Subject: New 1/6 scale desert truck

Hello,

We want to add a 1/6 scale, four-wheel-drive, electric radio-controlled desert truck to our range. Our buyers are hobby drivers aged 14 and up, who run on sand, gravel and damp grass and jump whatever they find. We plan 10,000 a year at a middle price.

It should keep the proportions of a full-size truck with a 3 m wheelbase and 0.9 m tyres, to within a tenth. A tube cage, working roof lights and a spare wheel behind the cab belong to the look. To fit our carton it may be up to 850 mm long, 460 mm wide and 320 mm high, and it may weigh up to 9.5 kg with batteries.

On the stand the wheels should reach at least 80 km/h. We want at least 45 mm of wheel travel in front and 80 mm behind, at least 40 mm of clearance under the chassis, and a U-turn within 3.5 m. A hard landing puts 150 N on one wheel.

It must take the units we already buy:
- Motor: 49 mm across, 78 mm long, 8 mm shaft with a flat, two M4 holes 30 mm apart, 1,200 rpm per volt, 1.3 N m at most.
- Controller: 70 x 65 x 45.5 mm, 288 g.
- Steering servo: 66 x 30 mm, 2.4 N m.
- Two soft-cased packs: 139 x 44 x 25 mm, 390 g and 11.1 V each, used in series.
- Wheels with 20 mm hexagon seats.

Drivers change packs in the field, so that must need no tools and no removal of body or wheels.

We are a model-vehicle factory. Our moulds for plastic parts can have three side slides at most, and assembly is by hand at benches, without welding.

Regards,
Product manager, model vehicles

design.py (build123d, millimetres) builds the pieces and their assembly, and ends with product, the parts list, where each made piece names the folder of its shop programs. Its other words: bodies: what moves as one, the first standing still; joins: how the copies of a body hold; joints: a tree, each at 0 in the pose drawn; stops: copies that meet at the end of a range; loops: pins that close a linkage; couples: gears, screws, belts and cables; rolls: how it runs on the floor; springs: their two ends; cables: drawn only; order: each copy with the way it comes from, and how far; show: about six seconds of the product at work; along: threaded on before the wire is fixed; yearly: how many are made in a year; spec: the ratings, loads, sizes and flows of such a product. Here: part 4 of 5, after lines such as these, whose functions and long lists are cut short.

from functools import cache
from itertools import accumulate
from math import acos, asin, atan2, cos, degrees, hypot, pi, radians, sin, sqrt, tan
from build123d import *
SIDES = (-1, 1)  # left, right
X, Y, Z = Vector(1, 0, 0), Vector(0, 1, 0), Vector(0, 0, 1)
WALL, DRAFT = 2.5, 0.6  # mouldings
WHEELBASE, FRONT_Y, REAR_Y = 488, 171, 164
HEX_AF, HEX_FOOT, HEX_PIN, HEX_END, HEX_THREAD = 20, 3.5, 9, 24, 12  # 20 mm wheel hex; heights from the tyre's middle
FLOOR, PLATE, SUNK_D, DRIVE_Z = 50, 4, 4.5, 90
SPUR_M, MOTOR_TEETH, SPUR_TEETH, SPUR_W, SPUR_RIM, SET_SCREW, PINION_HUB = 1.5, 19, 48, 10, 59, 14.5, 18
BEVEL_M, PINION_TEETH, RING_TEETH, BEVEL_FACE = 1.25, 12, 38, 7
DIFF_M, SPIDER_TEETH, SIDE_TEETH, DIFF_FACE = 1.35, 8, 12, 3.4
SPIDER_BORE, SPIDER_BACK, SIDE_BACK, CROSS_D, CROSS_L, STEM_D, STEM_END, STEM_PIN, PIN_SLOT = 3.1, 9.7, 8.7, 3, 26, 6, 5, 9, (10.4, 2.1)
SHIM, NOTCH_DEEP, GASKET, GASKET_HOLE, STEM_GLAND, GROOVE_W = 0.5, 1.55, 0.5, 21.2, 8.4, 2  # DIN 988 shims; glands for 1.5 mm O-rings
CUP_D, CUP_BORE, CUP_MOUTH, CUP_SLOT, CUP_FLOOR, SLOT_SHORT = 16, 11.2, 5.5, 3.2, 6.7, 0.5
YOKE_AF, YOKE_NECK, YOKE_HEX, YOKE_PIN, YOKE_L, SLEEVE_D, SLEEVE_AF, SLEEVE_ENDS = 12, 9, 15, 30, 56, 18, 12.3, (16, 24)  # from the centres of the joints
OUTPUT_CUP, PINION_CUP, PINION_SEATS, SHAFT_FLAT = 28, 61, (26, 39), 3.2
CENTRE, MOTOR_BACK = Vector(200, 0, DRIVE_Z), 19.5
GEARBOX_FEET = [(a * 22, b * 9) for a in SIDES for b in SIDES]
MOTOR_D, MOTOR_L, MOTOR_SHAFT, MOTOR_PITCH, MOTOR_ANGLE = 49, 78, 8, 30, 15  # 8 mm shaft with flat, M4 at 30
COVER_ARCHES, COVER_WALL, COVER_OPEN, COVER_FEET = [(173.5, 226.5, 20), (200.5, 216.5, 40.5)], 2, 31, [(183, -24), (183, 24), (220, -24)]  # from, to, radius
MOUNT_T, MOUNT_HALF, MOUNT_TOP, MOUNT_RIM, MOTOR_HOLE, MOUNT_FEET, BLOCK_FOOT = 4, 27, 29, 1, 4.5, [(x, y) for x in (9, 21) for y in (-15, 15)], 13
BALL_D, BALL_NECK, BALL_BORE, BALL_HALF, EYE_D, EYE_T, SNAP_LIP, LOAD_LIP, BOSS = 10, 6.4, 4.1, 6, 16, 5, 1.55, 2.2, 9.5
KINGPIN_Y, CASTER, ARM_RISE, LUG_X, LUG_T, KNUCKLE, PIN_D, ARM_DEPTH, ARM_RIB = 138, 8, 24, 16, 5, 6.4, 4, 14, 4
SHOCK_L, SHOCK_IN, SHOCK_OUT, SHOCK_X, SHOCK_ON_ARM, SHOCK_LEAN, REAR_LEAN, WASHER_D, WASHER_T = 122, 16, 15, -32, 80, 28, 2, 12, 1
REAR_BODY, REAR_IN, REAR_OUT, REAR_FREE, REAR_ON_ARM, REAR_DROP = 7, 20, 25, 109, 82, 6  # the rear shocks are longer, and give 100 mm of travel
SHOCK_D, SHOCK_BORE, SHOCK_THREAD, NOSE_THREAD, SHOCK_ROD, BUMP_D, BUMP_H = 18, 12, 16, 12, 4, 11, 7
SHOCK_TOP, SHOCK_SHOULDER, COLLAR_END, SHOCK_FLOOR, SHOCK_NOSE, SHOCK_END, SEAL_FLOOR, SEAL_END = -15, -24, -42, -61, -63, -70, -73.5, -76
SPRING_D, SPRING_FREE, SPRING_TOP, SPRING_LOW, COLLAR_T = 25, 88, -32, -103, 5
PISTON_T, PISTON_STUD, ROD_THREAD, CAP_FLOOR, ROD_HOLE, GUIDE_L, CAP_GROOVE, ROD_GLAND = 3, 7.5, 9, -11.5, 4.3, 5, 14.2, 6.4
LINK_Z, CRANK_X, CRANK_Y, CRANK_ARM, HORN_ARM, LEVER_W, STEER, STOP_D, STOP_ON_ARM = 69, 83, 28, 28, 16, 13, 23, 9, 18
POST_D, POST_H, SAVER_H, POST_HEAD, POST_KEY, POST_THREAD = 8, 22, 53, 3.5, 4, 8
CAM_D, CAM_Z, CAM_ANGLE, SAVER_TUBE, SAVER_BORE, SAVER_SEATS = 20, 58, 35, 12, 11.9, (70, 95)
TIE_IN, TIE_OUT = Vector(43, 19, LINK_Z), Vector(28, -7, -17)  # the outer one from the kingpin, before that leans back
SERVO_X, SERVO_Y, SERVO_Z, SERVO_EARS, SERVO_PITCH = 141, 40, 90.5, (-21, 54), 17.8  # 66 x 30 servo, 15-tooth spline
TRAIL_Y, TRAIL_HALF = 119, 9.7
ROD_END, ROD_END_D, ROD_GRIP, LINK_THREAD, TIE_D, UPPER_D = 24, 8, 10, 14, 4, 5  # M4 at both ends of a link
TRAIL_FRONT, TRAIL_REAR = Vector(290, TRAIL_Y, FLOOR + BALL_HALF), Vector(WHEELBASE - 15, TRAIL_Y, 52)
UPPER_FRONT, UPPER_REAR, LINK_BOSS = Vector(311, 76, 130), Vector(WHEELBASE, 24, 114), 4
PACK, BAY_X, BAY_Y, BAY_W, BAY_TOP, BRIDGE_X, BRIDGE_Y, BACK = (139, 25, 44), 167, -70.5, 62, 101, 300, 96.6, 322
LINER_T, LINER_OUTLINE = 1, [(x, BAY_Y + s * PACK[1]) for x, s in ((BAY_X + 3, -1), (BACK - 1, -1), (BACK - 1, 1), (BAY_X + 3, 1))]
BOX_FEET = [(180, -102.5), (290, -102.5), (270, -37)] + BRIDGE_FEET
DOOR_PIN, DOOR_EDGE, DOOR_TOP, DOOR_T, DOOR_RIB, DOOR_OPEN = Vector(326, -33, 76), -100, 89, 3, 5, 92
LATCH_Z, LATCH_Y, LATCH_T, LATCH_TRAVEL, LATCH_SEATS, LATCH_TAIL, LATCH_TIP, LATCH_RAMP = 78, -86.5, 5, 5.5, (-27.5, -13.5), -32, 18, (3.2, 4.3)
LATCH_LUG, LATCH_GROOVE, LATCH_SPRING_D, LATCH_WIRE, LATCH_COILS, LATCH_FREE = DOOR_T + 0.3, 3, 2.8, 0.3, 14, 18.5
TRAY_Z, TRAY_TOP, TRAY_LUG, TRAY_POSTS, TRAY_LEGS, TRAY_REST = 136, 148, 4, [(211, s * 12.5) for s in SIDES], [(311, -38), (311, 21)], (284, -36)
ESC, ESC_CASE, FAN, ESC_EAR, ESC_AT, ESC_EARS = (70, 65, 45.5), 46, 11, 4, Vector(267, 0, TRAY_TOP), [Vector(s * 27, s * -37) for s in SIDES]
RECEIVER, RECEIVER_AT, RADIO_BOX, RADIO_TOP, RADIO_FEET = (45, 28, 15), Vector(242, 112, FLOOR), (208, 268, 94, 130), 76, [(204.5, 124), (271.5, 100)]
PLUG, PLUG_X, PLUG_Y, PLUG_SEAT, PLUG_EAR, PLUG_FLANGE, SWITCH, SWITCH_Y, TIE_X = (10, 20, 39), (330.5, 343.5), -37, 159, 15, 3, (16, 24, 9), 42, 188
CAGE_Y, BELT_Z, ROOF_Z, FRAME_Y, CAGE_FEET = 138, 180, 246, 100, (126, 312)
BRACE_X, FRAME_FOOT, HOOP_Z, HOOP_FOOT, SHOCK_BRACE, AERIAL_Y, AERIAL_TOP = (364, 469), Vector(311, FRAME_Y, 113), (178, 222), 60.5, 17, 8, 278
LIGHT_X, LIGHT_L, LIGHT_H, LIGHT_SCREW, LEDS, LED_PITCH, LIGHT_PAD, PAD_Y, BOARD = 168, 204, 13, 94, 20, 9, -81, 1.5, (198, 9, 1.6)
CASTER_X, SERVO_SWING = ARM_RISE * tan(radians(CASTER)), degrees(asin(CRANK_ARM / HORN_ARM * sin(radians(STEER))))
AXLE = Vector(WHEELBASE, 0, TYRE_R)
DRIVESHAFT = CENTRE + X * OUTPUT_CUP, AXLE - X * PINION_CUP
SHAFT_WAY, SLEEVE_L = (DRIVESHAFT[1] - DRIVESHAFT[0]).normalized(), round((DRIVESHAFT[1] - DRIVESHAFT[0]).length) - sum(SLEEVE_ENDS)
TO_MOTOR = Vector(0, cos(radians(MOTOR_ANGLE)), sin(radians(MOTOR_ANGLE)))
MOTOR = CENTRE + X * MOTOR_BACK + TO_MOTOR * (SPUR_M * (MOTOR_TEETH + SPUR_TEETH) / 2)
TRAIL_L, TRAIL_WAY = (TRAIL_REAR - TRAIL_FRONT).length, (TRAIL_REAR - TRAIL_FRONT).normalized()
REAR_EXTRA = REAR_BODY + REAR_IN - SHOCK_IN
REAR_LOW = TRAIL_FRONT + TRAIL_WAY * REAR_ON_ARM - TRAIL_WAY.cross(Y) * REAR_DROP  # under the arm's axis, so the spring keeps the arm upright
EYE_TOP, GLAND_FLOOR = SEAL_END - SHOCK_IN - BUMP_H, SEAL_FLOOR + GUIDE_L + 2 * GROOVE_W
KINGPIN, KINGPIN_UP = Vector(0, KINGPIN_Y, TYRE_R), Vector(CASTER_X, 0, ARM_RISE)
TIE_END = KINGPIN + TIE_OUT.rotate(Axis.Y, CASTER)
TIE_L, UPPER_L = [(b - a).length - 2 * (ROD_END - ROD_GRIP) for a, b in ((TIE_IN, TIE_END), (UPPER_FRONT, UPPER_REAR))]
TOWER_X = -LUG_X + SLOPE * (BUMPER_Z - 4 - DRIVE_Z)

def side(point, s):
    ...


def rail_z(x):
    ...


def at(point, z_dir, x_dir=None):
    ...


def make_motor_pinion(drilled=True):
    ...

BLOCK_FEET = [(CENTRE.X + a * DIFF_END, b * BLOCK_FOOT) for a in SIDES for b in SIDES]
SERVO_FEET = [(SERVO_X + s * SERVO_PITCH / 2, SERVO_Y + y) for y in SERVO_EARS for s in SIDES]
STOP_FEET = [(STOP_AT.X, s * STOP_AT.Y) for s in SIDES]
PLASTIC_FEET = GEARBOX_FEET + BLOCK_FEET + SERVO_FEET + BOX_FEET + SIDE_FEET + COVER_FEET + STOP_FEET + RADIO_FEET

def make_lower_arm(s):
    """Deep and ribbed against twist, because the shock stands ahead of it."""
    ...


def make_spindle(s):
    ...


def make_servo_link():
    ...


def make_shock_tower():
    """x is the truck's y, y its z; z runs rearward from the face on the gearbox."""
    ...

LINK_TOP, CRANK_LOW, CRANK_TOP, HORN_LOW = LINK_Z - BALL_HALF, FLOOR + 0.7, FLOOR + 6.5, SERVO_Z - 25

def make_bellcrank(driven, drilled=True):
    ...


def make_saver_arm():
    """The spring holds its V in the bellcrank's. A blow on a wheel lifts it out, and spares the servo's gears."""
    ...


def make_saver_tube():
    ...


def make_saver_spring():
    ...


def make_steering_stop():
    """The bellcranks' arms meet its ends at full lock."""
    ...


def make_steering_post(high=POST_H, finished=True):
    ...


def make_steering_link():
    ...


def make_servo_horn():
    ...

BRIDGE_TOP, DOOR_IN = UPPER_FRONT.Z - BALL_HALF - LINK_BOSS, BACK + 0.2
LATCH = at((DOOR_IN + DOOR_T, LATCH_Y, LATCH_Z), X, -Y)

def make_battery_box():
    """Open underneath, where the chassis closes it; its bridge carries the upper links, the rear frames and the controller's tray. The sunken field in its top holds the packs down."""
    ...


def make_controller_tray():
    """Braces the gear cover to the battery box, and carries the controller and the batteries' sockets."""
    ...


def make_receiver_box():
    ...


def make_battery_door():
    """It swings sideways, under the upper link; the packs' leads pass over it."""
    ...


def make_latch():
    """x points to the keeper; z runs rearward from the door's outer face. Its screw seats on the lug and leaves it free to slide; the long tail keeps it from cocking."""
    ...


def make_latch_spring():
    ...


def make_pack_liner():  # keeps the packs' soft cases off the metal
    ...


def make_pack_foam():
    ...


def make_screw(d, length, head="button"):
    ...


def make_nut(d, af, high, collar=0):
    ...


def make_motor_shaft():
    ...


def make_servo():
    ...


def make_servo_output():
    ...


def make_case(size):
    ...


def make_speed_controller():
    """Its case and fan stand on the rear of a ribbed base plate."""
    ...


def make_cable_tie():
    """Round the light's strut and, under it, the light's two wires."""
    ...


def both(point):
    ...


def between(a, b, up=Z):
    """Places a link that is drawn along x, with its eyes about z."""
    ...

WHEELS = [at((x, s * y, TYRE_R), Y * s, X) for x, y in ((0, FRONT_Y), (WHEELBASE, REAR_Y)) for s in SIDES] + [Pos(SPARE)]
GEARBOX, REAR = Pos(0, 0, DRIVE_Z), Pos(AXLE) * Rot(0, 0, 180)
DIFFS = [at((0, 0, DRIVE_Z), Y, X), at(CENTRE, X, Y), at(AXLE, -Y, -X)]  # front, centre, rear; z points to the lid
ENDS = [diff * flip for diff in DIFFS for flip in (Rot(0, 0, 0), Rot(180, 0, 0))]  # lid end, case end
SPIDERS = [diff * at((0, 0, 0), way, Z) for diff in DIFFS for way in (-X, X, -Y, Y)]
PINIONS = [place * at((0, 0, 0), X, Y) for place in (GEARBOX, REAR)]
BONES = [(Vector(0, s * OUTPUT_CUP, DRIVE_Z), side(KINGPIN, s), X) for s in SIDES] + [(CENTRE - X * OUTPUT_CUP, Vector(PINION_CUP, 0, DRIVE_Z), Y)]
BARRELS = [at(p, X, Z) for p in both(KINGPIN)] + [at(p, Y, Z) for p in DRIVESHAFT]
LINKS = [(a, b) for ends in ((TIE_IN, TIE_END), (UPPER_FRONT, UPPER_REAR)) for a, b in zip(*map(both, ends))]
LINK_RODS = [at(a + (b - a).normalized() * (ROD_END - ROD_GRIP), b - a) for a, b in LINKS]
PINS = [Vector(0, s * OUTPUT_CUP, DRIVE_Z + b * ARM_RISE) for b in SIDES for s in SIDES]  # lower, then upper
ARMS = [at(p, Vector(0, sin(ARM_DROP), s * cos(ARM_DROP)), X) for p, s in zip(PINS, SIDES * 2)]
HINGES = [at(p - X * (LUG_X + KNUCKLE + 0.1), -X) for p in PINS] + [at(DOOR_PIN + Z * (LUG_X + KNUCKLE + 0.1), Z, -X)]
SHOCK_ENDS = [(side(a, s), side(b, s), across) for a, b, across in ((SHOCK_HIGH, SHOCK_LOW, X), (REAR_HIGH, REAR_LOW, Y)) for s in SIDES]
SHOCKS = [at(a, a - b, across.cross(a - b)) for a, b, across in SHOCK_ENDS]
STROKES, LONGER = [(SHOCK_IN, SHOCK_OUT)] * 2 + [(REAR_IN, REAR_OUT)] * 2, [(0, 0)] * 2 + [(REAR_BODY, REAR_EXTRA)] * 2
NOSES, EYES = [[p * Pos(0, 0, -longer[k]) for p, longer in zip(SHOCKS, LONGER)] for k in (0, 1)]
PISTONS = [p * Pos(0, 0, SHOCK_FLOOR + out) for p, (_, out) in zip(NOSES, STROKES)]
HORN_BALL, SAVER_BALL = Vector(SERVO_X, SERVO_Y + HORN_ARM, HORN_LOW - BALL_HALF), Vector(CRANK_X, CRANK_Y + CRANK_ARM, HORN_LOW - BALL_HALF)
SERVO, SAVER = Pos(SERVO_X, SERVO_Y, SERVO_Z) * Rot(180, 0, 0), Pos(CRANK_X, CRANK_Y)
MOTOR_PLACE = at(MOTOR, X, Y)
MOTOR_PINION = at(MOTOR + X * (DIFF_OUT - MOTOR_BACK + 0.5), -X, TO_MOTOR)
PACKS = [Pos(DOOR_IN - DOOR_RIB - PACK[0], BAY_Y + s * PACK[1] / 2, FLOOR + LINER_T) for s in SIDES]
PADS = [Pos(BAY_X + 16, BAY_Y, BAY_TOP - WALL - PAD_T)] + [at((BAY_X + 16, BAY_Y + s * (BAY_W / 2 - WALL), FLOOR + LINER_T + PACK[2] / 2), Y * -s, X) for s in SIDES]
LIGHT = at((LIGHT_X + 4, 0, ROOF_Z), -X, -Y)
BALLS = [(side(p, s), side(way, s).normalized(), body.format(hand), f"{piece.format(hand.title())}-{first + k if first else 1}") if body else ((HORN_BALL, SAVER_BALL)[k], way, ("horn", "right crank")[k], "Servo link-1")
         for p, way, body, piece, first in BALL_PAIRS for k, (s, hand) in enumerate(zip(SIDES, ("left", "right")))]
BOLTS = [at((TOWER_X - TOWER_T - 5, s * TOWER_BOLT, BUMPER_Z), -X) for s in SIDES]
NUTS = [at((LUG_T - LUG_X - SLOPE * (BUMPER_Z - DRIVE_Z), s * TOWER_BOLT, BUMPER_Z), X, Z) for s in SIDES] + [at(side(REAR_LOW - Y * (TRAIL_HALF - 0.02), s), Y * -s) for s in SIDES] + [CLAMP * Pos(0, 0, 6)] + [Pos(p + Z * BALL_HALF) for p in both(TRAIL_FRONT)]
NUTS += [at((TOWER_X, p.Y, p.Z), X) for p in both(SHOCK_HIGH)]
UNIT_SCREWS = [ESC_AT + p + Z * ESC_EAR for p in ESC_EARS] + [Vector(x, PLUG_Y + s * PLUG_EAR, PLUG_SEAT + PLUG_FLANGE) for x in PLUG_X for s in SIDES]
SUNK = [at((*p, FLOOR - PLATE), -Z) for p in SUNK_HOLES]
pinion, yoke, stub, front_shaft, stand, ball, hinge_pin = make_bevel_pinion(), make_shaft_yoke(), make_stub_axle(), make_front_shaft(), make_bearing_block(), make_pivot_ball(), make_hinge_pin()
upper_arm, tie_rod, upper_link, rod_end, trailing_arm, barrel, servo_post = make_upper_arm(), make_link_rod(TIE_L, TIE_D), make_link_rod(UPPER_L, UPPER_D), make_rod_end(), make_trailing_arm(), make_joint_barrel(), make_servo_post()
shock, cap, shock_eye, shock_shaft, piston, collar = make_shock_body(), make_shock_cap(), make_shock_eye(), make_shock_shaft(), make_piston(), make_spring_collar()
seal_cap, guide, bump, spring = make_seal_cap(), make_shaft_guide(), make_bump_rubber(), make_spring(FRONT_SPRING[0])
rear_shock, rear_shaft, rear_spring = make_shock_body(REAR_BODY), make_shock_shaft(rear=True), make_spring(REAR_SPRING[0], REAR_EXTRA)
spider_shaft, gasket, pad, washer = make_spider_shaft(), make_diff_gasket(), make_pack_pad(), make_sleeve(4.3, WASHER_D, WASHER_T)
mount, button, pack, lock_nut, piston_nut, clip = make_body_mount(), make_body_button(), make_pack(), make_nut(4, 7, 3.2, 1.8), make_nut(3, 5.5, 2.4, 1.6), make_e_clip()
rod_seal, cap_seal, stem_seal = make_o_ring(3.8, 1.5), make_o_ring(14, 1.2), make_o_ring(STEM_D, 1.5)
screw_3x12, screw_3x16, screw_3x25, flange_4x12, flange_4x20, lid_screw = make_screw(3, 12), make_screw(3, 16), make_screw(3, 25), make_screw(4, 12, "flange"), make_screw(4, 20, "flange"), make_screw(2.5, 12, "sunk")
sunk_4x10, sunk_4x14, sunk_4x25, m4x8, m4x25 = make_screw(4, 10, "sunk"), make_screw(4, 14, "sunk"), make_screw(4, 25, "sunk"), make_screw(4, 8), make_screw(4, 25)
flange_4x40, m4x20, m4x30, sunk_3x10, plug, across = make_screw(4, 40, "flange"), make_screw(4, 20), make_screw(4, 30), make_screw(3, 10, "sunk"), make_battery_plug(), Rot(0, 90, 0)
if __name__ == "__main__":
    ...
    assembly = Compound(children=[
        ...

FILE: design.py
        at(MOTOR, X, TO_MOTOR) * make_motor_shaft(),  # Motor shaft-1
        MOTOR_PINION * make_motor_pinion(),  # Motor pinion-1

        MOTOR_PINION * at((SHAFT_FLAT + 5, 0, SET_SCREW), X) * make_screw(4, 5, "set"),  # Pinion screw, thread lock-1
        *[MOTOR_PLACE * at((s * MOTOR_PITCH / 2, 0, -MOUNT_T), -Z) * sunk_4x10 for s in SIDES],  # Motor screw, thread lock
        *[p * sunk_4x14 for p in SUNK[:len(PLASTIC_FEET)]],  # Chassis screw
        *[p * sunk_4x10 for p in SUNK[len(PLASTIC_FEET):-2]],  # Mount screw, thread lock
        *[p * sunk_4x25 for p in SUNK[-2:]],  # Trailing arm bolt
        at((TOWER_X, 0, 0), X, Y) * make_shock_tower(),  # Shock tower-1
        ARMS[0] * make_lower_arm(-1),  # Left lower arm-1
        ARMS[1] * make_lower_arm(1),  # Right lower arm-1
        *[p * upper_arm for p in ARMS[2:]],  # Upper arm
        *[p * hinge_pin for p in HINGES],  # Hinge pin
        *[p * Pos(0, 0, -2 * (LUG_X + KNUCKLE) - 0.95) * clip for p in HINGES],  # E clip
        Pos(side(KINGPIN, -1)) * Rot(0, CASTER, 0) * make_spindle(-1),  # Left spindle-1
        Pos(KINGPIN) * Rot(0, CASTER, 0) * make_spindle(1),  # Right spindle-1
        *[p * tie_rod for p in LINK_RODS[:2]],  # Tie rod
        *[between(a, b) * trailing_arm for a, b in zip(both(TRAIL_FRONT), both(TRAIL_REAR))],  # Trailing arm
        *[p * upper_link for p in LINK_RODS[2:]],  # Upper link
        *[between(*ends[::way]) * rod_end for pair in (LINKS[:2], LINKS[2:]) for way in (1, -1) for ends in pair],  # Rod end
        *[at(p, way) * ball for p, way, *_ in BALLS],  # Pivot ball
        *[at(p + way * BALL_HALF, way) * flange_4x20 for p, way, *_ in BALLS[:8] + BALLS[14:-4]],  # Ball screw
        *[at(p + way * BALL_HALF, way) * m4x30 for p, way, *_ in BALLS[8:10]],  # Tower bolt
        *[at(p + way * BALL_HALF, way) * flange_4x40 for p, way, *_ in BALLS[10:14]],  # Shock screw
        *[at(p - way * BALL_HALF, -way) * washer for p, way, *_ in BALLS[8:14]],  # Shock washer
        *[p * m4x20 for p in BOLTS],  # Bolt
        *[at(side(REAR_LOW + Y * (TRAIL_HALF - 0.02), s), Y * s) * m4x25 for s in SIDES],  # Shock bolt
        *[p * lock_nut for p in NUTS],  # Lock nut
        *[p * shock for p in SHOCKS[:2]],  # Shock body
        *[p * rear_shock for p in SHOCKS[2:]],  # Rear shock body
        *[p * cap for p in SHOCKS],  # Shock cap
        *[p * Pos(0, 0, SHOCK_SHOULDER + 1) * cap_seal for p in SHOCKS],  # Cap seal
        *[p * Pos(0, 0, GLAND_FLOOR - GROOVE_W * k) * rod_seal for p in NOSES for k in (0.5, 1.5)],  # Rod seal
        *[p * Pos(0, 0, SEAL_FLOOR) * guide for p in NOSES],  # Shaft guide
        *[p * seal_cap for p in NOSES],  # Seal cap
        *[p * Pos(0, 0, SPRING_TOP) * collar for p in SHOCKS],  # Spring collar
        *[p * shock_shaft for p in SHOCKS[:2]],  # Shock shaft
        *[p * rear_shaft for p in SHOCKS[2:]],  # Rear shock shaft
        *[p * piston for p in PISTONS],  # Piston
        *[p * Pos(0, 0, PISTON_T) * piston_nut for p in PISTONS],  # Piston nut
        *[p * Pos(0, 0, EYE_TOP) * bump for p in EYES],  # Bump rubber
        *[p * Pos(0, 0, SPRING_LOW) * spring for p in SHOCKS[:2]],  # Spring
        *[p * Pos(0, 0, SPRING_LOW) * rear_spring for p in EYES[2:]],  # Rear spring
        *[p * Pos(0, 0, -SHOCK_L) * shock_eye for p in EYES],  # Shock eye
        Pos(CRANK_X, -CRANK_Y) * make_bellcrank(False),  # Left bellcrank-1
        SAVER * make_bellcrank(True),  # Right bellcrank-1
        SAVER * make_saver_tube(),  # Saver tube-1
        SAVER * make_saver_arm(),  # Saver arm-1
        SAVER * Pos(0, 0, SAVER_SEATS[0]) * make_saver_spring(),  # Saver spring-1
        SAVER * Pos(0, 0, SAVER_SEATS[1]) * make_nut(SAVER_TUBE, 18, 6),  # Saver nut, thread lock-1
        SAVER * Pos(0, 0, FLOOR) * make_steering_post(SAVER_H),  # Saver post-1
        Pos(CRANK_X, -CRANK_Y, FLOOR) * make_steering_post(),  # Steering post-1
        make_steering_stop(),  # Steering stop-1
        make_steering_link(),  # Steering link-1
        *[Pos(CRANK_X - CRANK_ARM, s * CRANK_Y, LINK_TOP + 0.2) * flange_4x12 for s in SIDES],  # Link screw
        between(SAVER_BALL, HORN_BALL) * make_servo_link(),  # Servo link-1
        SERVO * Rot(0, 0, 90) * make_servo(),  # Servo-1
        SERVO * make_servo_output(),  # Servo output-1
        Pos(SERVO_X, SERVO_Y) * make_servo_horn(),  # Servo horn-1
        SERVO * Pos(0, 0, 25) * m4x8,  # Horn screw, thread lock-1
        *[Pos(SERVO_X, SERVO_Y + y, FLOOR) * Rot(0, 0, 90) * servo_post for y in SERVO_EARS],  # Servo post
        *[Pos(*p, SERVO_Z) * flange_4x12 for p in SERVO_FEET],  # Servo screw
        make_battery_box(),  # Battery box-1
        make_battery_door(),  # Battery door-1
        LATCH * make_latch(),  # Latch-1
        LATCH * at((0, 0, -LATCH_LUG), -Z) * make_screw(4, 8, "flange"),  # Latch screw-1
        LATCH * at((LATCH_SEATS[0], 0, LATCH_GROOVE / 2), X) * make_latch_spring(),  # Latch spring-1
        Pos(0, 0, FLOOR) * make_pack_liner(),  # Pack liner-1
        at((BAY_X + WALL + 0.5, BAY_Y, FLOOR + LINER_T), X, Y) * make_pack_foam(),  # Pack foam-1
        *[p * pad for p in PADS],  # Pack pad
        *[p * pack for p in PACKS],  # Battery pack
        make_controller_tray(),  # Controller tray-1
        *[Pos(*p, z) * screw_3x12 for places, z in ((TRAY_POSTS, TRAY_Z + TRAY_LUG), (TRAY_LEGS, BRIDGE_TOP + WALL)) for p in places],  # Tray screw
        *[Pos(x, PLUG_Y, PLUG_SEAT) * plug for x in PLUG_X],  # Battery plug
        Pos(UPPER_FRONT.X, SWITCH_Y, BRIDGE_TOP) * make_case(SWITCH),  # Power switch-1
        Pos(ESC_AT) * make_speed_controller(),  # Speed controller-1
        Pos(RECEIVER_AT) * make_case(RECEIVER),  # Receiver-1
        make_receiver_box(),  # Receiver box-1
        *[Pos(p) * screw_3x12 for p in UNIT_SCREWS],  # Unit screw
        at((TIE_X, LIGHT_SCREW, ROOF_Z), X, Y) * make_cable_tie(),  # Cable tie-1
    ])


# ---- The product

def copies(name, *numbers):
    return [f"{name}-{k}" for k in numbers]


def share(name, k, each):
    """The copies of the kth unit, if each unit has so many."""
    return copies(name, *range(each * (k - 1) + 1, each * k + 1))


def made(material, finish, *names):
    return {name: {"folder": name.lower().replace(" ", "_"), "material": material, "finish": finish} for name in names}


def bought(what, *names, **facts):
    return {name: {"bought": what, **facts} for name in names}


def thread(male, d, pitch, z0, z1, x=0):
    return {"male": male, "d": d, "pitch": pitch, "from": [x, 0, z0], "to": [x, 0, z1]}

def forming(head, d, length, *names):
    return bought(f"thread-forming {head} head screw {d} x {length}", *names, material="steel", finish="blackened steel", threads=[thread(True, d, -0.35 * d, -0.62 * d * (head == "countersunk"), -length)])


PIECES = {
    **made("PC", "white plastic", "Hood", "Cab", "Left fender", "Right fender", "Left side plate", "Right side plate", "Pack liner"),
    **made("PA6-GF30", "dark grey plastic", "Left cage side", "Right cage side", "Cage top", "Left rear frame", "Right rear frame", "Rear deck", "Body mount", "Bumper", "Wing clamp", "Light housing", "Body button",
           "Diff case", "Gearbox base", "Gearbox top", "Axle base", "Axle top", "Bearing block", "Shock tower", "Left spindle", "Right spindle", "Left bellcrank", "Right bellcrank", "Steering link", "Servo horn",
           "Servo post", "Battery box", "Battery door", "Latch", "Shock brace", "Hoop brace", "Gear cover", "Steering stop", "Controller tray", "Receiver box"),
    **made("PA6-GF30", "grey plastic", "Wheel"),
    **made("PA6", "black plastic", "Left lower arm", "Right lower arm", "Upper arm", "Rod end", "Servo link", "Trailing arm", "Shock cap", "Shock eye", "Seal cap", "Spring collar"),
    **made("acetal (POM)", "white plastic", "Piston", "Shaft guide", "Saver arm"),
    **made("rubber NR", "black rubber", "Tyre"), **made("rubber NBR", "black rubber", "Bump rubber"), **made("card", "card", "Diff gasket"),
    **made("foam", "grey plastic", "Tyre foam", "Pack foam", "Pack pad"),
    **made("sintered steel", "steel", "Ring gear", "Spur gear", "Bevel pinion", "Side gear", "Spider gear", "Motor pinion"),
    **made("alloy steel 42CrMo4", "blackened steel", "Output cup", "Rear output cup", "Pinion shaft", "Rear pinion shaft", "Stub axle", "Axle shaft", "Dogbone", "Shaft yoke", "Front shaft", "Joint barrel", "Spider shaft"),
    **made("cold-heading steel C10C", "blackened steel", "Pivot ball", "Steering post", "Saver post"),
    **made("bolt steel 23MnB4", "blackened steel", "Hinge pin"),
    **made("stainless steel 303", "chrome", "Shock shaft", "Rear shock shaft"), **made("stainless steel 303", "stainless steel", "Tie rod", "Upper link"), **made("brass C360", "brass", "Saver tube"),
    **made("stainless steel 304", "stainless steel", "Latch spring"),
    **made("spring steel", "blackened steel", "Spring", "Rear spring", "Saver spring"),
    **made("aluminium 6061-T6", "aluminium", "Wheel hex", "Shock body", "Rear shock body", "Shaft sleeve", "Chassis"),
    **made("aluminium A380", "aluminium", "Motor mount"),
    **made("FR4", "white plastic", "Light board"),
    **forming("button", 3, 12, "Button screw", "Plate screw", "Tower screw", "Light screw", "Stay screw", "Tray screw", "Unit screw"), **forming("button", 3, 16, "Cage screw", "Case screw"), **forming("button", 3, 25, "Roof screw"),
    **forming("flange", 4, 12, "Link screw", "Servo screw"), **forming("flange", 4, 8, "Latch screw"), **forming("flange", 4, 20, "Ball screw", "Frame screw"), **forming("flange", 4, 40, "Shock screw"),
    **forming("countersunk", 2.5, 12, "Lid screw"), **forming("countersunk", 4, 14, "Chassis screw"),
    **bought("ISO10642 M3x10", "Bevel screw, thread lock"), **bought("ISO10642 M4x10", "Mount screw, thread lock", "Motor screw, thread lock"), **bought("ISO10642 M4x25", "Trailing arm bolt"), **bought("ISO4026 M4x5", "Pinion screw, thread lock"),
    **bought("ISO7380 M4x8", "Horn screw, thread lock"), **bought("ISO7380 M4x20", "Bolt"), **bought("ISO7380 M4x25", "Shock bolt"),
    **bought("ISO7380 M4x30", "Tower bolt"), **bought("ISO4017 M4x16", "Spare stud"), **bought("ISO4035 M4", "Stud nut, thread lock"), **bought("ISO4035 M12x1", "Saver nut, thread lock"),
    **bought("large or penny washer ISO7093 M4, 12 x 1, zinc steel", "Shock washer", material="mild steel", finish="zinc steel", grams=0.77),
    **{name: {"bought": f"shim ring {d} x {2 * d} x {SHIM}, steel, DIN 988", "material": "steel strip, cold rolled", "finish": "steel"} for name, d in (("Side shim", STEM_D), ("Spider shim", CROSS_D))},
    **bought("ISO10511 M4", "Lock nut"), **bought("ISO10511 M3", "Piston nut"), **bought("DIN6799 3.2", "E clip"),
    **{name: {"bought": f"hardened dowel pin {d} m6 x {n}, steel, ISO 8734", "material": "hardened steel, 60 HRC", "finish": "ground steel"} for name, d, n in (("Drive pin", 2, 10), ("Hex pin", 3, 20))},
    **bought("centre-grooved pin 3 x 16, hardened steel, ISO 8742", "Dogbone pin", material="hardened steel", finish="blackened steel"),
    **bought("sealed ball bearing 6800-2RS, 10 x 19 x 5", "Diff bearing inner", "Diff bearing outer", material="bearing steel", finish="steel"),
    **bought("sealed ball bearing 688-2RS, 8 x 16 x 5", "Bearing inner", "Bearing outer", material="bearing steel", finish="steel"),
    **bought("ORING 14x1.2", "Cap seal"), **bought("ORING 3.8x1.5", "Rod seal"), **bought("ORING 6x1.5", "Stem seal"),
    **bought("serrated lock nut M12 x 1, 6 high", "Wheel nut", material="steel", finish="blackened steel", threads=[thread(False, HEX_THREAD, 1, 0, 6)]),
    **bought("aerial tube 3.5 x 2", "Aerial tube", material="PP", finish="black plastic", flexible=True),
    **bought("cable tie 2.5 x 100, nylon, 80 N", "Cable tie", material="PA66", finish="black plastic", flexible=True),
    **bought("brushless motor 49 x 78, 1200 rpm per volt, 22.2 V 2500 W", "Motor", material="aluminium", finish="aluminium", grams=630, threads=[thread(False, 4, 0.7, 0, 8, s * MOTOR_PITCH / 2) for s in SIDES]),
    **bought("brushless motor 49 x 78, 1200 rpm per volt, 22.2 V 2500 W", "Motor shaft", material="steel", finish="steel"),
    **bought("hobby servo large 150 g, 66 x 30, 2.4 N m", "Servo", material="PA6-GF30", finish="black plastic", grams=150),
    **bought("hobby servo large 150 g, 66 x 30, 2.4 N m", "Servo output", material="steel", finish="steel", threads=[thread(False, 4, 0.7, 16, 23)]),
    # As is usual in such trucks there is no fuse: the controller cuts off on overload, heat and low voltage, and the plugs are pulled after a run
    **bought("speed controller 22.2 V 160 A with fan, overload, heat and low-voltage cut-off and 6 V supply", "Speed controller", material="aluminium", finish="black plastic", grams=288),
    **bought("speed controller's push switch on its lead", "Power switch", material="ABS", finish="black plastic", grams=6),
    **bought("two-pole battery plug and flanged socket, 5 mm pins, 120 A", "Battery plug", material="PA6", finish="black plastic", grams=15),  # drawn mated, as one piece
    **bought("waterproof radio receiver 2.4 GHz 6 V", "Receiver", material="ABS", finish="black plastic", grams=20),
    **bought("lithium-polymer battery pack 11.1 V 5 Ah with balance lead", "Battery pack", material="PVC", finish="dark grey plastic", grams=390)}  # that lead isn't drawn
for name, longer in (("Shock body", 0), ("Rear shock body", REAR_BODY)):
    PIECES[name]["threads"] = [thread(True, SHOCK_THREAD, 1, SHOCK_TOP, SHOCK_SHOULDER + 2), thread(True, SHOCK_D, 1, SHOCK_SHOULDER, COLLAR_END), thread(True, NOSE_THREAD, 1, SHOCK_END - longer, SHOCK_NOSE - 2 - longer)]
for name, longer in (("Shock shaft", 0), ("Rear shock shaft", REAR_EXTRA)):
    PIECES[name]["threads"] = [thread(True, SHOCK_ROD, 0.7, EYE_TOP - ROD_THREAD - longer, EYE_TOP - longer)]
for name, length in (("Tie rod", TIE_L), ("Upper link", UPPER_L)):
    PIECES[name]["threads"] = [thread(True, 4, 0.7, z, z + ROD_GRIP + 2) for z in (0, length - ROD_GRIP - 2)]
PIECES["Rod end"]["threads"] = [{**thread(False, 4, 0.7, 0, 0), "from": X * (ROD_END - ROD_GRIP - 2), "to": X * ROD_END}]
PIECES["Seal cap"]["threads"] = [thread(False, NOSE_THREAD, 1, SHOCK_NOSE - 2, SHOCK_END - 1)]
PIECES["Spring collar"]["threads"] = [thread(False, SHOCK_D, 1, -2, COLLAR_T)]
PIECES["Saver tube"]["threads"] = [thread(True, SAVER_TUBE, 1, FLOOR + SAVER_H - 0.2, SAVER_SEATS[1] - 4)]
PIECES["Shock cap"]["threads"] = [thread(False, SHOCK_THREAD, 1, SHOCK_SHOULDER + GROOVE_W, SHOCK_TOP + 1)]
PIECES["Shock eye"]["threads"] = [thread(False, SHOCK_ROD, 0.7, EYE_TOP + SHOCK_L - ROD_THREAD - 1, EYE_TOP + SHOCK_L)]

HANDS, CORNERS, LIDS = ("left", "right"), ("front left", "front right", "rear left", "rear right"), ("Ring gear-1", "Spur gear-1", "Ring gear-2")
OUTPUTS, PINION_SHAFTS = copies("Output cup", 1, 2) + ["Rear output cup-1", "Output cup-3"] + copies("Axle shaft", 1, 2), ("Pinion shaft-1", "Rear pinion shaft-1")
CYLINDERS, SHOCK_SHAFTS = [copies(f"Shock {name}", 1, 2) + copies(f"Rear shock {name}", 1, 2) for name in ("body", "shaft")]
BALL_SCREWS = copies("Ball screw", *range(1, 9)) + copies("Tower bolt", 1, 2) + copies("Shock screw", 1, 2, 3, 4) + copies("Ball screw", *range(9, 17))
COILS = copies("Spring", 1, 2) + copies("Rear spring", 1, 2)
BONE_COPIES, BONE_BODIES = copies("Front shaft", 1, 2) + ["Dogbone-1"], ("left shaft", "right shaft", "centre bone")
BARREL_BODIES = ("left barrel", "right barrel", "front barrel", "rear barrel")
PIN_HOLDERS = ["Front shaft-1", "Joint barrel-1", "Front shaft-2", "Joint barrel-2", *["Dogbone-1"] * 2, *copies("Joint barrel", 3, 4), "Shaft yoke-1"]


def carrier(k):
    counts = {"Diff case": 1, "Diff gasket": 1, "Spider shaft": 2, "Spider shim": 4, "Side shim": 2, "Stem seal": 2, "Lid screw": 4, "Diff bearing inner": 2}
    return [LIDS[k - 1], *[copy for name, each in counts.items() for copy in share(name, k, each)]]


def output(k):
    return [OUTPUTS[k - 1], f"Side gear-{k}", f"Drive pin-{k}"]


def wheel_set(k):
    return [f"{name}-{k}" for name in ("Tyre", "Tyre foam", "Wheel", "Wheel hex", "Hex pin", "Wheel nut")]


BODIES = {"frame": [], "motor": ["Motor shaft-1", "Motor pinion-1", "Pinion screw, thread lock-1"], "rear diff": carrier(3), **{f"spider {k}": [copy] for k, copy in enumerate(share("Spider gear", 3, 4), 1)},
          "front diff": carrier(1) + output(1) + output(2) + share("Spider gear", 1, 4), "centre diff": carrier(2) + output(3) + output(4) + share("Spider gear", 2, 4),  # open like the rear one, but turning as when no wheel slips
          **{f"{end} pinion": [f"Bevel pinion-{k}", PINION_SHAFTS[k - 1], f"Bevel screw, thread lock-{k}", *share("Bearing inner", k, 2)] for k, end in ((1, "front"), (2, "rear"))},
          "axle": ["Axle base-1", "Axle top-1", *copies("Case screw", *range(5, 17)), *copies("Diff bearing outer", 5, 6), *copies("Bearing outer", 3, 4, 9, 10)],
          **{body: [copy, *[f"Dogbone pin-{k}" for k, holder in enumerate(PIN_HOLDERS, 1) if holder == copy]] for body, copy in zip(BONE_BODIES + BARREL_BODIES, BONE_COPIES + copies("Joint barrel", 1, 2, 3, 4))},
          "driveshaft": ["Shaft yoke-1", "Shaft sleeve-1", "Dogbone pin-9"], "slider": ["Shaft yoke-2"],
          "horn": ["Servo horn-1", "Servo output-1", "Horn screw, thread lock-1"], "servo link": ["Servo link-1"], "steering link": ["Steering link-1"],
          "door": ["Battery door-1", "Latch spring-1"], "latch": ["Latch-1", "Latch screw-1"], **{f"pack {k}": [f"Battery pack-{k}"] for k in (1, 2)}}
for k, hand in enumerate(HANDS, 1):
    BODIES |= {f"{hand} lower arm": [f"{hand.title()} lower arm-1", f"Shock washer-{k + 2}"]}
    BODIES |= {f"{hand} upper arm": [f"Upper arm-{k}"]} | {f"{hand} {name.lower()}": [f"{name}-{k}", *copies("Rod end", k + n, k + n + 2)] for name, n in (("Tie rod", 0), ("Upper link", 4))}
    BODIES |= {f"{hand} spindle": [f"{hand.title()} spindle-1", *copies("Bearing outer", 2 * k + 3, 2 * k + 4)], f"{hand} crank": [f"{hand.title()} bellcrank-1", f"Link screw-{k}"],
               f"{hand} trailing arm": [f"Trailing arm-{k}", f"Shock bolt-{k}", f"Lock nut-{k + 2}"],
               f"front {hand} wheel": wheel_set(k) + [f"Stub axle-{k}", *copies("Bearing inner", 2 * k + 3, 2 * k + 4)], f"rear {hand} wheel": wheel_set(k + 2) + output(k + 4) + [f"Bearing inner-{k + 8}"]}
BODIES["right crank"] += ["Saver tube-1", "Saver arm-1", "Saver spring-1", "Saver nut, thread lock-1"]  # the saver's arm stays in its V up to about 2.4 N m; its lifting isn't a joint here
for k, corner in enumerate(CORNERS, 1):
    BODIES |= {f"{corner} shock": [CYLINDERS[k - 1], *[f"{name}-{k}" for name in ("Shock cap", "Cap seal", "Shaft guide", "Seal cap", "Spring collar")], *share("Rod seal", k, 2)],
               f"{corner} rod": [SHOCK_SHAFTS[k - 1], COILS[k - 1], *[f"{name}-{k}" for name in ("Piston", "Piston nut", "Bump rubber", "Shock eye")]]}


def up(place):
    return place.z_axis.direction


def joint(kind, on, moves, point, axis, **more):
    return {"name": moves, "type": kind, "on": on, "moves": moves, "at": point, "axis": axis, **more}


def couple(follows, drive, ratio, *pair):
    return {"follows": follows, "drive": drive, "ratio": ratio, "between": pair}


JOINTS = [joint("hinge", "frame", "motor", MOTOR, X), joint("hinge", "frame", "centre diff", CENTRE, X), joint("hinge", "frame", "front pinion", GEARBOX.position, X), joint("hinge", "frame", "front diff", GEARBOX.position, Y),
          joint("hinge", "frame", "horn", SERVO.position, Z, range=[-SERVO_SWING, SERVO_SWING], holds_by=["Servo output-1", "Servo-1"]), joint("ball", "horn", "servo link", HORN_BALL, X),
          joint("hinge", "frame", "door", DOOR_PIN, Z, range=[0, DOOR_OPEN], after={"latch": -LATCH_TRAVEL}, holds_by="hand"), joint("slide", "door", "latch", LATCH.position, -Y, range=[-LATCH_TRAVEL, 0])]
for k, (s, hand) in enumerate(zip(SIDES, HANDS)):
    JOINTS += [joint("hinge", "frame", f"{hand} crank", [CRANK_X, s * CRANK_Y, LINK_TOP], Z), joint("hinge", "frame", f"{hand} lower arm", PINS[k], X), joint("hinge", "frame", f"{hand} upper arm", PINS[k + 2], X),
               joint("ball", f"{hand} lower arm", f"{hand} spindle", side(KINGPIN - KINGPIN_UP, s), KINGPIN_UP.normalized()), joint("hinge", f"{hand} spindle", f"front {hand} wheel", WHEELS[k].position, Y),
               joint("ball", f"{hand} spindle", f"{hand} tie rod", side(TIE_END, s), side(TIE_END - TIE_IN, s).normalized()),
               joint("ball", "frame", f"{hand} trailing arm", side(TRAIL_FRONT, s), TRAIL_WAY), joint("ball", "frame", f"{hand} upper link", side(UPPER_FRONT, s), side(UPPER_REAR - UPPER_FRONT, s).normalized())]
JOINTS += [joint("hinge", "right crank", "steering link", [CRANK_X - CRANK_ARM, CRANK_Y, LINK_TOP], Z), joint("ball", "left trailing arm", "axle", side(TRAIL_REAR, -1), Z),
           joint("hinge", "axle", "rear pinion", AXLE, X), joint("hinge", "axle", "rear diff", AXLE, Y), *[joint("hinge", "rear diff", f"rear {hand} wheel", AXLE, Y) for hand in HANDS],
           *[joint("hinge", "rear diff", f"spider {k}", AXLE, up(place)) for k, place in enumerate(SPIDERS[8:], 1)]]
PACKS_FREE = {"latch": -LATCH_TRAVEL, "door": DOOR_OPEN, **{f"rear {hand} rod": REAR_IN for hand in HANDS}}  # with the tail pressed down, they pass straight under the axle
JOINTS += [joint("slide", "frame", f"pack {k}", place.position, X, range=[0, WHEELBASE - BAY_X + PACK[1]], after=PACKS_FREE, comes_out=True) for k, place in enumerate(PACKS, 1)]
LOOPS = [{"between": ["steering link", "left crank"], "at": [CRANK_X - CRANK_ARM, -CRANK_Y, LINK_TOP], "axis": Z}]
JOINTS += [joint("ball", driver, body, a, (b - a).normalized()) for body, driver, (a, b, _) in zip(BONE_BODIES, ("front diff", "front diff", "centre diff"), BONES)]
JOINTS += [joint("hinge", f"{hand} shaft", f"{hand} barrel", place.position, X) for hand, place in zip(HANDS, BARRELS)]
JOINTS += [joint("hinge", "centre diff", "front barrel", DRIVESHAFT[0], Z), joint("hinge", "front barrel", "driveshaft", DRIVESHAFT[0], Y),
           joint("slide", "driveshaft", "slider", DRIVESHAFT[1] - SHAFT_WAY * (YOKE_L + SLEEVE_ENDS[1]) / 2, SHAFT_WAY), joint("hinge", "slider", "rear barrel", DRIVESHAFT[1], Y)]
LOOPS += [{"between": [cup, BARREL_BODIES[k]], "at": BARRELS[k].position + Z * (s * CUP_BORE / 2), "axis": Z} for cup, k in (("front left wheel", 0), ("front right wheel", 1), ("rear pinion", 3)) for s in SIDES]
LOOPS += [{"between": ["front pinion", "centre bone"], "at": BONES[2][1], "type": "slot", "along": -X, "axis": Y}]
STOPS = [{"joint": "door", "at": 0, "between": ["Battery door-1", "Battery box-1"]}, {"joint": "door", "at": DOOR_OPEN, "between": ["Battery door-1", "Battery box-1"]},
         *[{"joint": "latch", "at": end, "between": ["Latch-1", "Battery door-1"]} for end in (-LATCH_TRAVEL, 0)],
         *[{"joint": "horn", "at": s * SERVO_SWING, "between": [f"{hand.title()} bellcrank-1", "Steering stop-1"]} for s, hand in zip(SIDES, HANDS)]]
SPRINGS = [{"copy": "Latch spring-1", **{end: [body, (LATCH * Pos(x, 0, LATCH_GROOVE / 2)).position] for end, body, x in zip(("from", "to"), ("door", "latch"), LATCH_SEATS)}}]
for k, (corner, place, (top, foot, _), (bump, droop)) in enumerate(zip(CORNERS, EYES, SHOCK_ENDS, STROKES), 1):
    way = up(place)
    JOINTS += [joint("ball", "frame", f"{corner} shock", top, way), joint("slide", f"{corner} shock", f"{corner} rod", foot, way, range=[-droop, bump], lifted=True)]  # in use the ground moves the wheel
    STOPS += [{"joint": f"{corner} rod", "at": end, "between": pair} for end, *pair in ((-droop, f"Piston-{k}", CYLINDERS[k - 1]), (bump, f"Bump rubber-{k}", f"Seal cap-{k}"))]
    SPRINGS += [{"copy": COILS[k - 1], "from": [f"{corner} rod", place.position + way * SPRING_LOW], "to": [f"{corner} shock", top + way * SPRING_TOP]}]
for k, (point, way, body, link) in enumerate(BALLS, 1):
    BODIES[body] += BALL_SCREWS[k - 1:k]
    if any(point == j["at"] for j in JOINTS if j["type"] == "ball"):
        BODIES[body] += [f"Pivot ball-{k}"]
    else:  # its screw clamps this ball too; it is a body of its own only to close the linkage
        BODIES[f"ball {k}"] = [f"Pivot ball-{k}"]
        JOINTS += [joint("ball", next(name for name, held in BODIES.items() if link in held), f"ball {k}", point, way)]
        LOOPS += [{"between": [f"ball {k}", body], "at": point + way * (s * BALL_HALF / 2), "axis": way} for s in SIDES]
COUPLES = [couple("centre diff", "motor", -MOTOR_TEETH / SPUR_TEETH, "Spur gear-1", "Motor pinion-1"), couple("front pinion", "centre diff", 1, "Pinion shaft-1", "Dogbone pin-6"), couple("rear pinion", "centre diff", 1, "Rear pinion shaft-1", "Dogbone pin-8"),
           *[couple(f"{end} diff", f"{end} pinion", -PINION_TEETH / RING_TEETH, f"Ring gear-{k}", f"Bevel pinion-{k}") for k, end in ((1, "front"), (2, "rear"))],
           *[couple(f"front {hand} wheel", "front diff", 1, f"Stub axle-{k}", f"Dogbone pin-{2 * k}") for k, hand in enumerate(HANDS, 1)],
           *[couple(f"spider {k}", "rear left wheel", SIDE_TEETH / SPIDER_TEETH, copy, "Side gear-5") for k, copy in enumerate(share("Spider gear", 3, 4), 1)],
           couple("rear right wheel", "spider 1", -SPIDER_TEETH / SIDE_TEETH, "Side gear-6", "Spider gear-9")]
JOINS = [[f"Pivot ball-{k}", link, "snap"] for k, (*_, link) in enumerate(BALLS, 1)] + [[f"Tyre-{k}", f"Wheel-{k}", "glue"] for k in range(1, 6)]

JOINS += [[f"Dogbone pin-{k}", holder, "press"] for k, holder in enumerate(PIN_HOLDERS, 1)] + [["Saver tube-1", "Right bellcrank-1", "press"]]
JOINS += [["Aerial tube-1", "Rear deck-1", "press"], ["Cable tie-1", "Cage top-1", "tie"]] + [[foam, "Battery box-1", "glue"] for foam in ("Pack foam-1", *copies("Pack pad", 1, 2, 3))]
JOINS += [[unit, "Chassis-1", "glue"] for unit in ("Receiver-1", "Pack liner-1")]  # elastic adhesive tape
JOINS += [["Power switch-1", "Battery box-1", "glue"]]  # tape too


def wire(d, colour, *points):
    points = [Vector(p) for p in points]
    return {"d": d, "finish": f"{colour} plastic", "through": [["frame", p, (b - a).normalized()] for a, p, b in zip([points[0], *points], points, [*points[1:], points[-1]])]}


ESC_BACK, ESC_SIDE, ESC_LEADS, AERIAL_FOOT = ESC_AT.X + ESC[0] / 2, ESC[1] / 2, TRAY_TOP + 16, Vector(BRACE_X[0], AERIAL_Y, rail_z(BRACE_X[0]))
PACK_BACK, PLUG_LOW, PLUG_TOP, LEAD_Z = DOOR_IN - DOOR_RIB, PLUG_SEAT - PLUG[2], PLUG_SEAT + PLUG_FLANGE, DOOR_TOP + 3.5


def into_receiver(y):
    return [(x, y, FLOOR + 3.5) for x in (RADIO_BOX[0] - 9, RADIO_BOX[0] - 1, RECEIVER_AT.X - RECEIVER[0] / 2)]


CABLES = []
for k, (colour, pack_y, x, y) in enumerate((colour, BAY_Y + s * PACK[1] / 2 + b * 4.5, x, PLUG_Y + b * 4.5) for s, x in zip(SIDES, PLUG_X[::-1]) for b, colour in zip(SIDES, ("red", "black"))):
    CABLES += [wire(4.5, colour, (PACK_BACK, pack_y, LEAD_Z), (BACK + 4, pack_y, LEAD_Z), (356 - 6 * k, pack_y + 6, LEAD_Z + 1), (x + 10 - 2 * k, y - 8, PLUG_LOW - 17), (x, y, PLUG_LOW - 6), (x, y, PLUG_LOW)),  # pack to plug
               wire(4.5, colour, (x, y, PLUG_TOP), (x, y, PLUG_TOP + 4), (x - 4, y + 5, PLUG_TOP + 13 - 2 * k), (319, -8 - 6 * k, PLUG_TOP + 6), (ESC_BACK + 6, -8 - 6 * k, ESC_LEADS), (ESC_BACK, -8 - 6 * k, ESC_LEADS))]  # plug to controller, which joins the packs in series
CABLES += [wire(4.5, colour, (x, ESC_SIDE, ESC_LEADS), (x, ESC_SIDE + 6, ESC_LEADS), (x, MOTOR.Y, ESC_LEADS - 12), (x, MOTOR.Y, MOTOR.Z + MOTOR_D / 2 + 8), (x, MOTOR.Y, MOTOR.Z + MOTOR_D / 2))
           for x, colour in ((280, "blue"), (286, "yellow"), (292, "orange"))]  # controller to motor
CABLES += [wire(2.4, "black", (265, ESC_SIDE, ESC_LEADS), (265, ESC_SIDE + 8, ESC_LEADS), (256, 78, 140), (222, 86, 96), (196, 96, 66), *into_receiver(101.5)),  # controller to receiver, three cores
           wire(2.4, "black", (SERVO_X, SERVO_Y + 49.5, 124), (SERVO_X + 2, SERVO_Y + 57, 124), (164, 104, 104), (186, 105, 62), *into_receiver(105.5)),  # servo, three cores
           wire(2.4, "black", (ESC_BACK, 26, ESC_LEADS), (ESC_BACK + 5, 27, ESC_LEADS), (UPPER_FRONT.X, SWITCH_Y - 5, TRAY_TOP), (UPPER_FRONT.X, SWITCH_Y - 5, BRIDGE_TOP + SWITCH[2])),  # switch, two cores
           wire(1.2, "grey", *[(x, RADIO_BOX[2] + 24, FLOOR + 3) for x in (RECEIVER_AT.X + RECEIVER[0] / 2, RADIO_BOX[1] + 3)], (279, 112, 72), (296, 76, 146), (320, 50, 166), (350, 16, 196),
                AERIAL_FOOT - Z * 9, AERIAL_FOOT - Z * 4, AERIAL_FOOT, (AERIAL_FOOT.X, AERIAL_Y, AERIAL_TOP))]  # aerial
CABLES += [wire(1.3, colour, (LIGHT * Pos(LIGHT_PAD, -dx, -BOARD[2])).position, (179, 85, 243 - dx), (TIE_X - 3, LIGHT_SCREW + dx / 2, 242), (TIE_X + 1, LIGHT_SCREW + dx / 2, 242), (TIE_X + 5, LIGHT_SCREW + dx / 2, 242),
                (205, 96 + dx, 238), (265, 102 + dx, 230), (272, 128 + dx, 178), (250, 128 + dx, 100), (196, 114 + dx, 84), *into_receiver(111 + dx))
           for colour, dx in (("red", -PAD_Y), ("black", PAD_Y))]  # light bar, from a spare port


# ---- Order of assembly

def put(way, travel, *names):
    return {"put": list(names), "from": way, "travel": travel}


def first(*names):
    return {"put": list(names)}


def led(name, *path):
    return {"put": [name], "path": list(path)}


def group(name, *steps):
    return {"group": name, "steps": list(steps)}


def screws(name, places, start=1, travel=26):
    return [put(up(p), travel, f"{name}-{k}") for k, p in enumerate(places, start)]


def bearing(way, travel, k, name="Bearing"):
    return put(way, travel, f"{name} inner-{k}", f"{name} outer-{k}")


def with_balls(link):
    return group(link, first(link), *[put(way, 14, f"Pivot ball-{k}") for k, (_, way, _, owner) in enumerate(BALLS, 1) if owner == link])


def ball_screws(*numbers):
    return [put(BALLS[k - 1][1], 24 if "Ball" in BALL_SCREWS[k - 1] else 44, BALL_SCREWS[k - 1]) for k in numbers]


def diff_steps(k):
    def end(housing, e):
        out, across = up(ENDS[e - 1]), ENDS[e - 1].x_axis.direction
        return [first(housing), put(-out, 26, f"Stem seal-{e}"), bearing(out, 10, e, "Diff bearing"), put(out, 20, OUTPUTS[e - 1]), put(-out, 25, f"Side shim-{e}"), led(f"Drive pin-{e}", across * 8.2, out * -25), put(-out, 25, f"Side gear-{e}")]

    def cross(n):
        gears = [put(up(SPIDERS[m - 1]), 12, f"{name}-{m}") for m in (2 * n - 1, 2 * n) for name in ("Spider gear", "Spider shim")]
        return [group(f"spiders {n}", first(f"Spider shaft-{n}"), *gears), put(out, 20, f"@spiders {n}")]

    out = up(DIFFS[k - 1])
    return group(f"diff {k}", *end(f"Diff case-{k}", 2 * k), *cross(2 * k - 1), *cross(2 * k), put(out, 10, f"Diff gasket-{k}"),
                 group(f"lid {k}", *end(LIDS[k - 1], 2 * k - 1)), put(out, 20, f"@lid {k}"), put(out, 30, *share("Lid screw", k, 4)))


def gear_steps(k, diff, *more):
    out = up(PINIONS[k - 1])
    pinion = group(f"pinion {k}", first(PINION_SHAFTS[k - 1]), bearing(-out, 26, 2 * k), bearing(-out, 12, 2 * k - 1), put(-out, 8, f"Bevel pinion-{k}"), put(-out, 14, f"Bevel screw, thread lock-{k}"))
    return [group(f"gears {k}", diff_steps(diff), first(f"@diff {diff}"), *more, pinion, put(out, 15, f"@pinion {k}")), put(Z, 60, f"@gears {k}")]


def yoke_steps(k, *more):
    return group(f"yoke {k}", first(f"Shaft yoke-{k}"), put(Y, 12, f"Joint barrel-{k + 2}"), *more)


def link_steps(name, k, end):
    way = up(LINK_RODS[k - 1 + 2 * (name == "Upper link")])
    return group(f"{name}-{k}", first(f"{name}-{k}"), *[step for s, n in zip(SIDES, (end, end + 2)) for step in (with_balls(f"Rod end-{n}"), put(way * s, 14, f"@Rod end-{n}"))])


def hex_steps(k):
    return [put(up(WHEELS[k - 1]), 20, f"Wheel hex-{k}"), put(Z, 24, f"Hex pin-{k}")]


def pin_steps(k):
    return [put(up(HINGES[k - 1]), 50, f"Hinge pin-{k}"), put(-HINGES[k - 1].x_axis.direction, 8, f"E clip-{k}")]


def shock_steps(k):
    way = up(SHOCKS[k - 1])
    rod_steps = group(f"rod {k}", first(SHOCK_SHAFTS[k - 1]), put(way, 10, f"Piston-{k}"), put(way, 8, f"Piston nut-{k}"))
    below = [put(-way, 56, copy) for copy in (*share("Rod seal", k, 2), *[f"{name}-{k}" for name in ("Shaft guide", "Seal cap", "Bump rubber")])]
    return group(f"shock {k}", first(CYLINDERS[k - 1]), put(way, 24, f"Spring collar-{k}"), put(way, 12, f"Cap seal-{k}"), rod_steps, put(way, 108, f"@rod {k}"), *below, with_balls(f"Shock cap-{k}"), put(way, 14, f"@Shock cap-{k}"),
                 put(-way, 96, COILS[k - 1]), with_balls(f"Shock eye-{k}"), put(-way, 25, f"@Shock eye-{k}"))


def tyre_steps(k):
    way = up(WHEELS[k - 1])
    return group(f"wheel {k}", first(f"Tyre-{k}"), put(way, 60, f"Tyre foam-{k}"), put(way, 60, f"Wheel-{k}"))


def front_steps(k, s):
    out, lower = Y * s, f"{HANDS[k - 1].title()} lower arm-1"
    shaft = group(f"shaft {k}", first(f"Front shaft-{k}"), put(X, 16, f"Dogbone pin-{2 * k - 1}"), put(X, 12, f"Joint barrel-{k}"), put(out, 14, f"Stub axle-{k}"), put(Z, 18, f"Dogbone pin-{2 * k}"))
    corner = group(f"corner {k}", first(f"{HANDS[k - 1].title()} spindle-1"), bearing(-out, 25, 2 * k + 3), bearing(out, 8, 2 * k + 4), shaft, put(-out, 60, f"@shaft {k}"), *hex_steps(k),
                   with_balls(lower), put(BALLS[k - 1][1], 15, f"@{lower}"), with_balls(f"Upper arm-{k}"), put(BALLS[k + 1][1], 15, f"@Upper arm-{k}"), *ball_screws(k, k + 2))
    return [corner, put(out, 20, f"@corner {k}"), *pin_steps(k), *pin_steps(k + 2), *ball_screws(k + 6),
            put(-X, 12, *copies("Shock washer", k, k + 2)), shock_steps(k), put(-X, 30, f"@shock {k}"), *ball_screws(k + 8, k + 10), put(X, 12, f"Lock nut-{k + 7}")]


def rear_steps(k, s):
    arm = group(f"rear arm {k}", with_balls(f"Trailing arm-{k}"), first(f"@Trailing arm-{k}"), shock_steps(k + 2), put(Z, 25, f"@shock {k + 2}"), put(Y * s, 28, f"Shock bolt-{k}"), put(Y * -s, 10, f"Lock nut-{k + 2}"))
    return [arm, led(f"@rear arm {k}", X * 18, Z * -22, Y * s * 60), put(-Z, 28, f"Trailing arm bolt-{k}"), put(Z, 12, f"Lock nut-{k + 5}"), link_steps("Upper link", k, k + 4), put(Z, 30, f"@Upper link-{k}"), *ball_screws(k + 14, k + 16, k + 18)]


def from_below(name, start, end):
    return put(-Z, 16, *copies(name, *range(start, end + 1)))


def feet(places):
    return from_below("Chassis screw", *[PLASTIC_FEET.index(p) + 1 for p in (places[0], places[-1])])


ORDER = [first("Chassis-1"), put(Z, 20, "Steering stop-1"), feet(STOP_FEET),
         group("steering", first("Steering link-1"), put(-Z, 20, "Left bellcrank-1"),
               group("saver", first("Right bellcrank-1"), put(-Z, 56, "Saver tube-1"), put(Z, 48, "Saver arm-1"), put(Z, 36, "Saver spring-1"), put(Z, 10, "Saver nut, thread lock-1")), put(-Z, 20, "@saver"),
               put(Z, 14, *copies("Link screw", 1, 2)), put(Z, 56, "Steering post-1", "Saver post-1"), link_steps("Tie rod", 1, 1), link_steps("Tie rod", 2, 2), put(Z, 15, "@Tie rod-1"), put(Z, 15, "@Tie rod-2"), *ball_screws(5, 6),
               with_balls("Servo link-1"), put(-Z, 15, "@Servo link-1"), *ball_screws(22),
               group("servo", first("Servo-1", "Servo output-1"), put(-Z, 10, "Servo horn-1"), put(-Z, 12, "Horn screw, thread lock-1"), put(-Z, 40, *copies("Servo post", 1, 2)), put(Z, 50, *copies("Servo screw", 1, 2, 3, 4))),
               put(Z, 30, "@servo"), *ball_screws(21)), put(Z, 30, "@steering"), from_below("Mount screw, thread lock", 5, 6), feet(SERVO_FEET),
         group("gearbox", first("Gearbox base-1"), *gear_steps(1, 1), put(Z, 40, "Gearbox top-1"), put(Z, 40, *copies("Case screw", 1, 2, 3, 4)), put(-X, 20, "Shock tower-1"), put(-X, 20, "Bumper-1"),
               put(-X, 27, *copies("Bolt", 1, 2)), put(X, 12, *copies("Lock nut", 1, 2))), put(Z, 60, "@gearbox"), feet(GEARBOX_FEET),
         *front_steps(1, -1), *front_steps(2, 1), group("centre bone", first("Dogbone-1"), put(Y, 16, *copies("Dogbone pin", 5, 6))), put(X, 15, "@centre bone"),
         group("centre", diff_steps(2), first("@diff 2"), put(-X, 22, "Bearing block-1"), put(X, 22, "Bearing block-2")), led("@centre", X * 14, Z * 60), feet(BLOCK_FEET),
         put(Z, 10, "Pack liner-1"), group("box", first("Battery box-1"), put(-Z, 52, "Pack foam-1"), put(-Z, 52, "Pack pad-1"), put(-Z, 52, *copies("Pack pad", 2, 3))), put(Z, 70, "@box"), feet(BOX_FEET),
         put(X, 150, "Battery pack-1"), put(X, 150, "Battery pack-2"), group("door", first("Latch-1"), put(-X, 8, "Latch spring-1"), put(-X, 12, "Battery door-1"), put(-X, 16, "Latch screw-1")), led("@door", Y * 3.8, X * 30), *pin_steps(5),
         yoke_steps(1, put(SHAFT_WAY, 45, "Shaft sleeve-1"), put(Y, 20, "Dogbone pin-9")), put(X, 15, "@yoke 1"), put(Z, 18, "Dogbone pin-7"),
         put(Z, 30, "Receiver-1", "Power switch-1"), put(Z, 30, "Receiver box-1"), feet(RADIO_FEET),
         group("motor", first("Motor mount-1"), put(X, 40, "Motor-1", "Motor shaft-1"), put(-X, 30, *copies("Motor screw, thread lock", 1, 2)), put(-X, 24, "Motor pinion-1"), put(TO_MOTOR, 12, "Pinion screw, thread lock-1")),
         led("@motor", TO_MOTOR * 4, Z * 110), from_below("Mount screw, thread lock", 1, 4), put(Z, 100, "Gear cover-1"), feet(COVER_FEET),
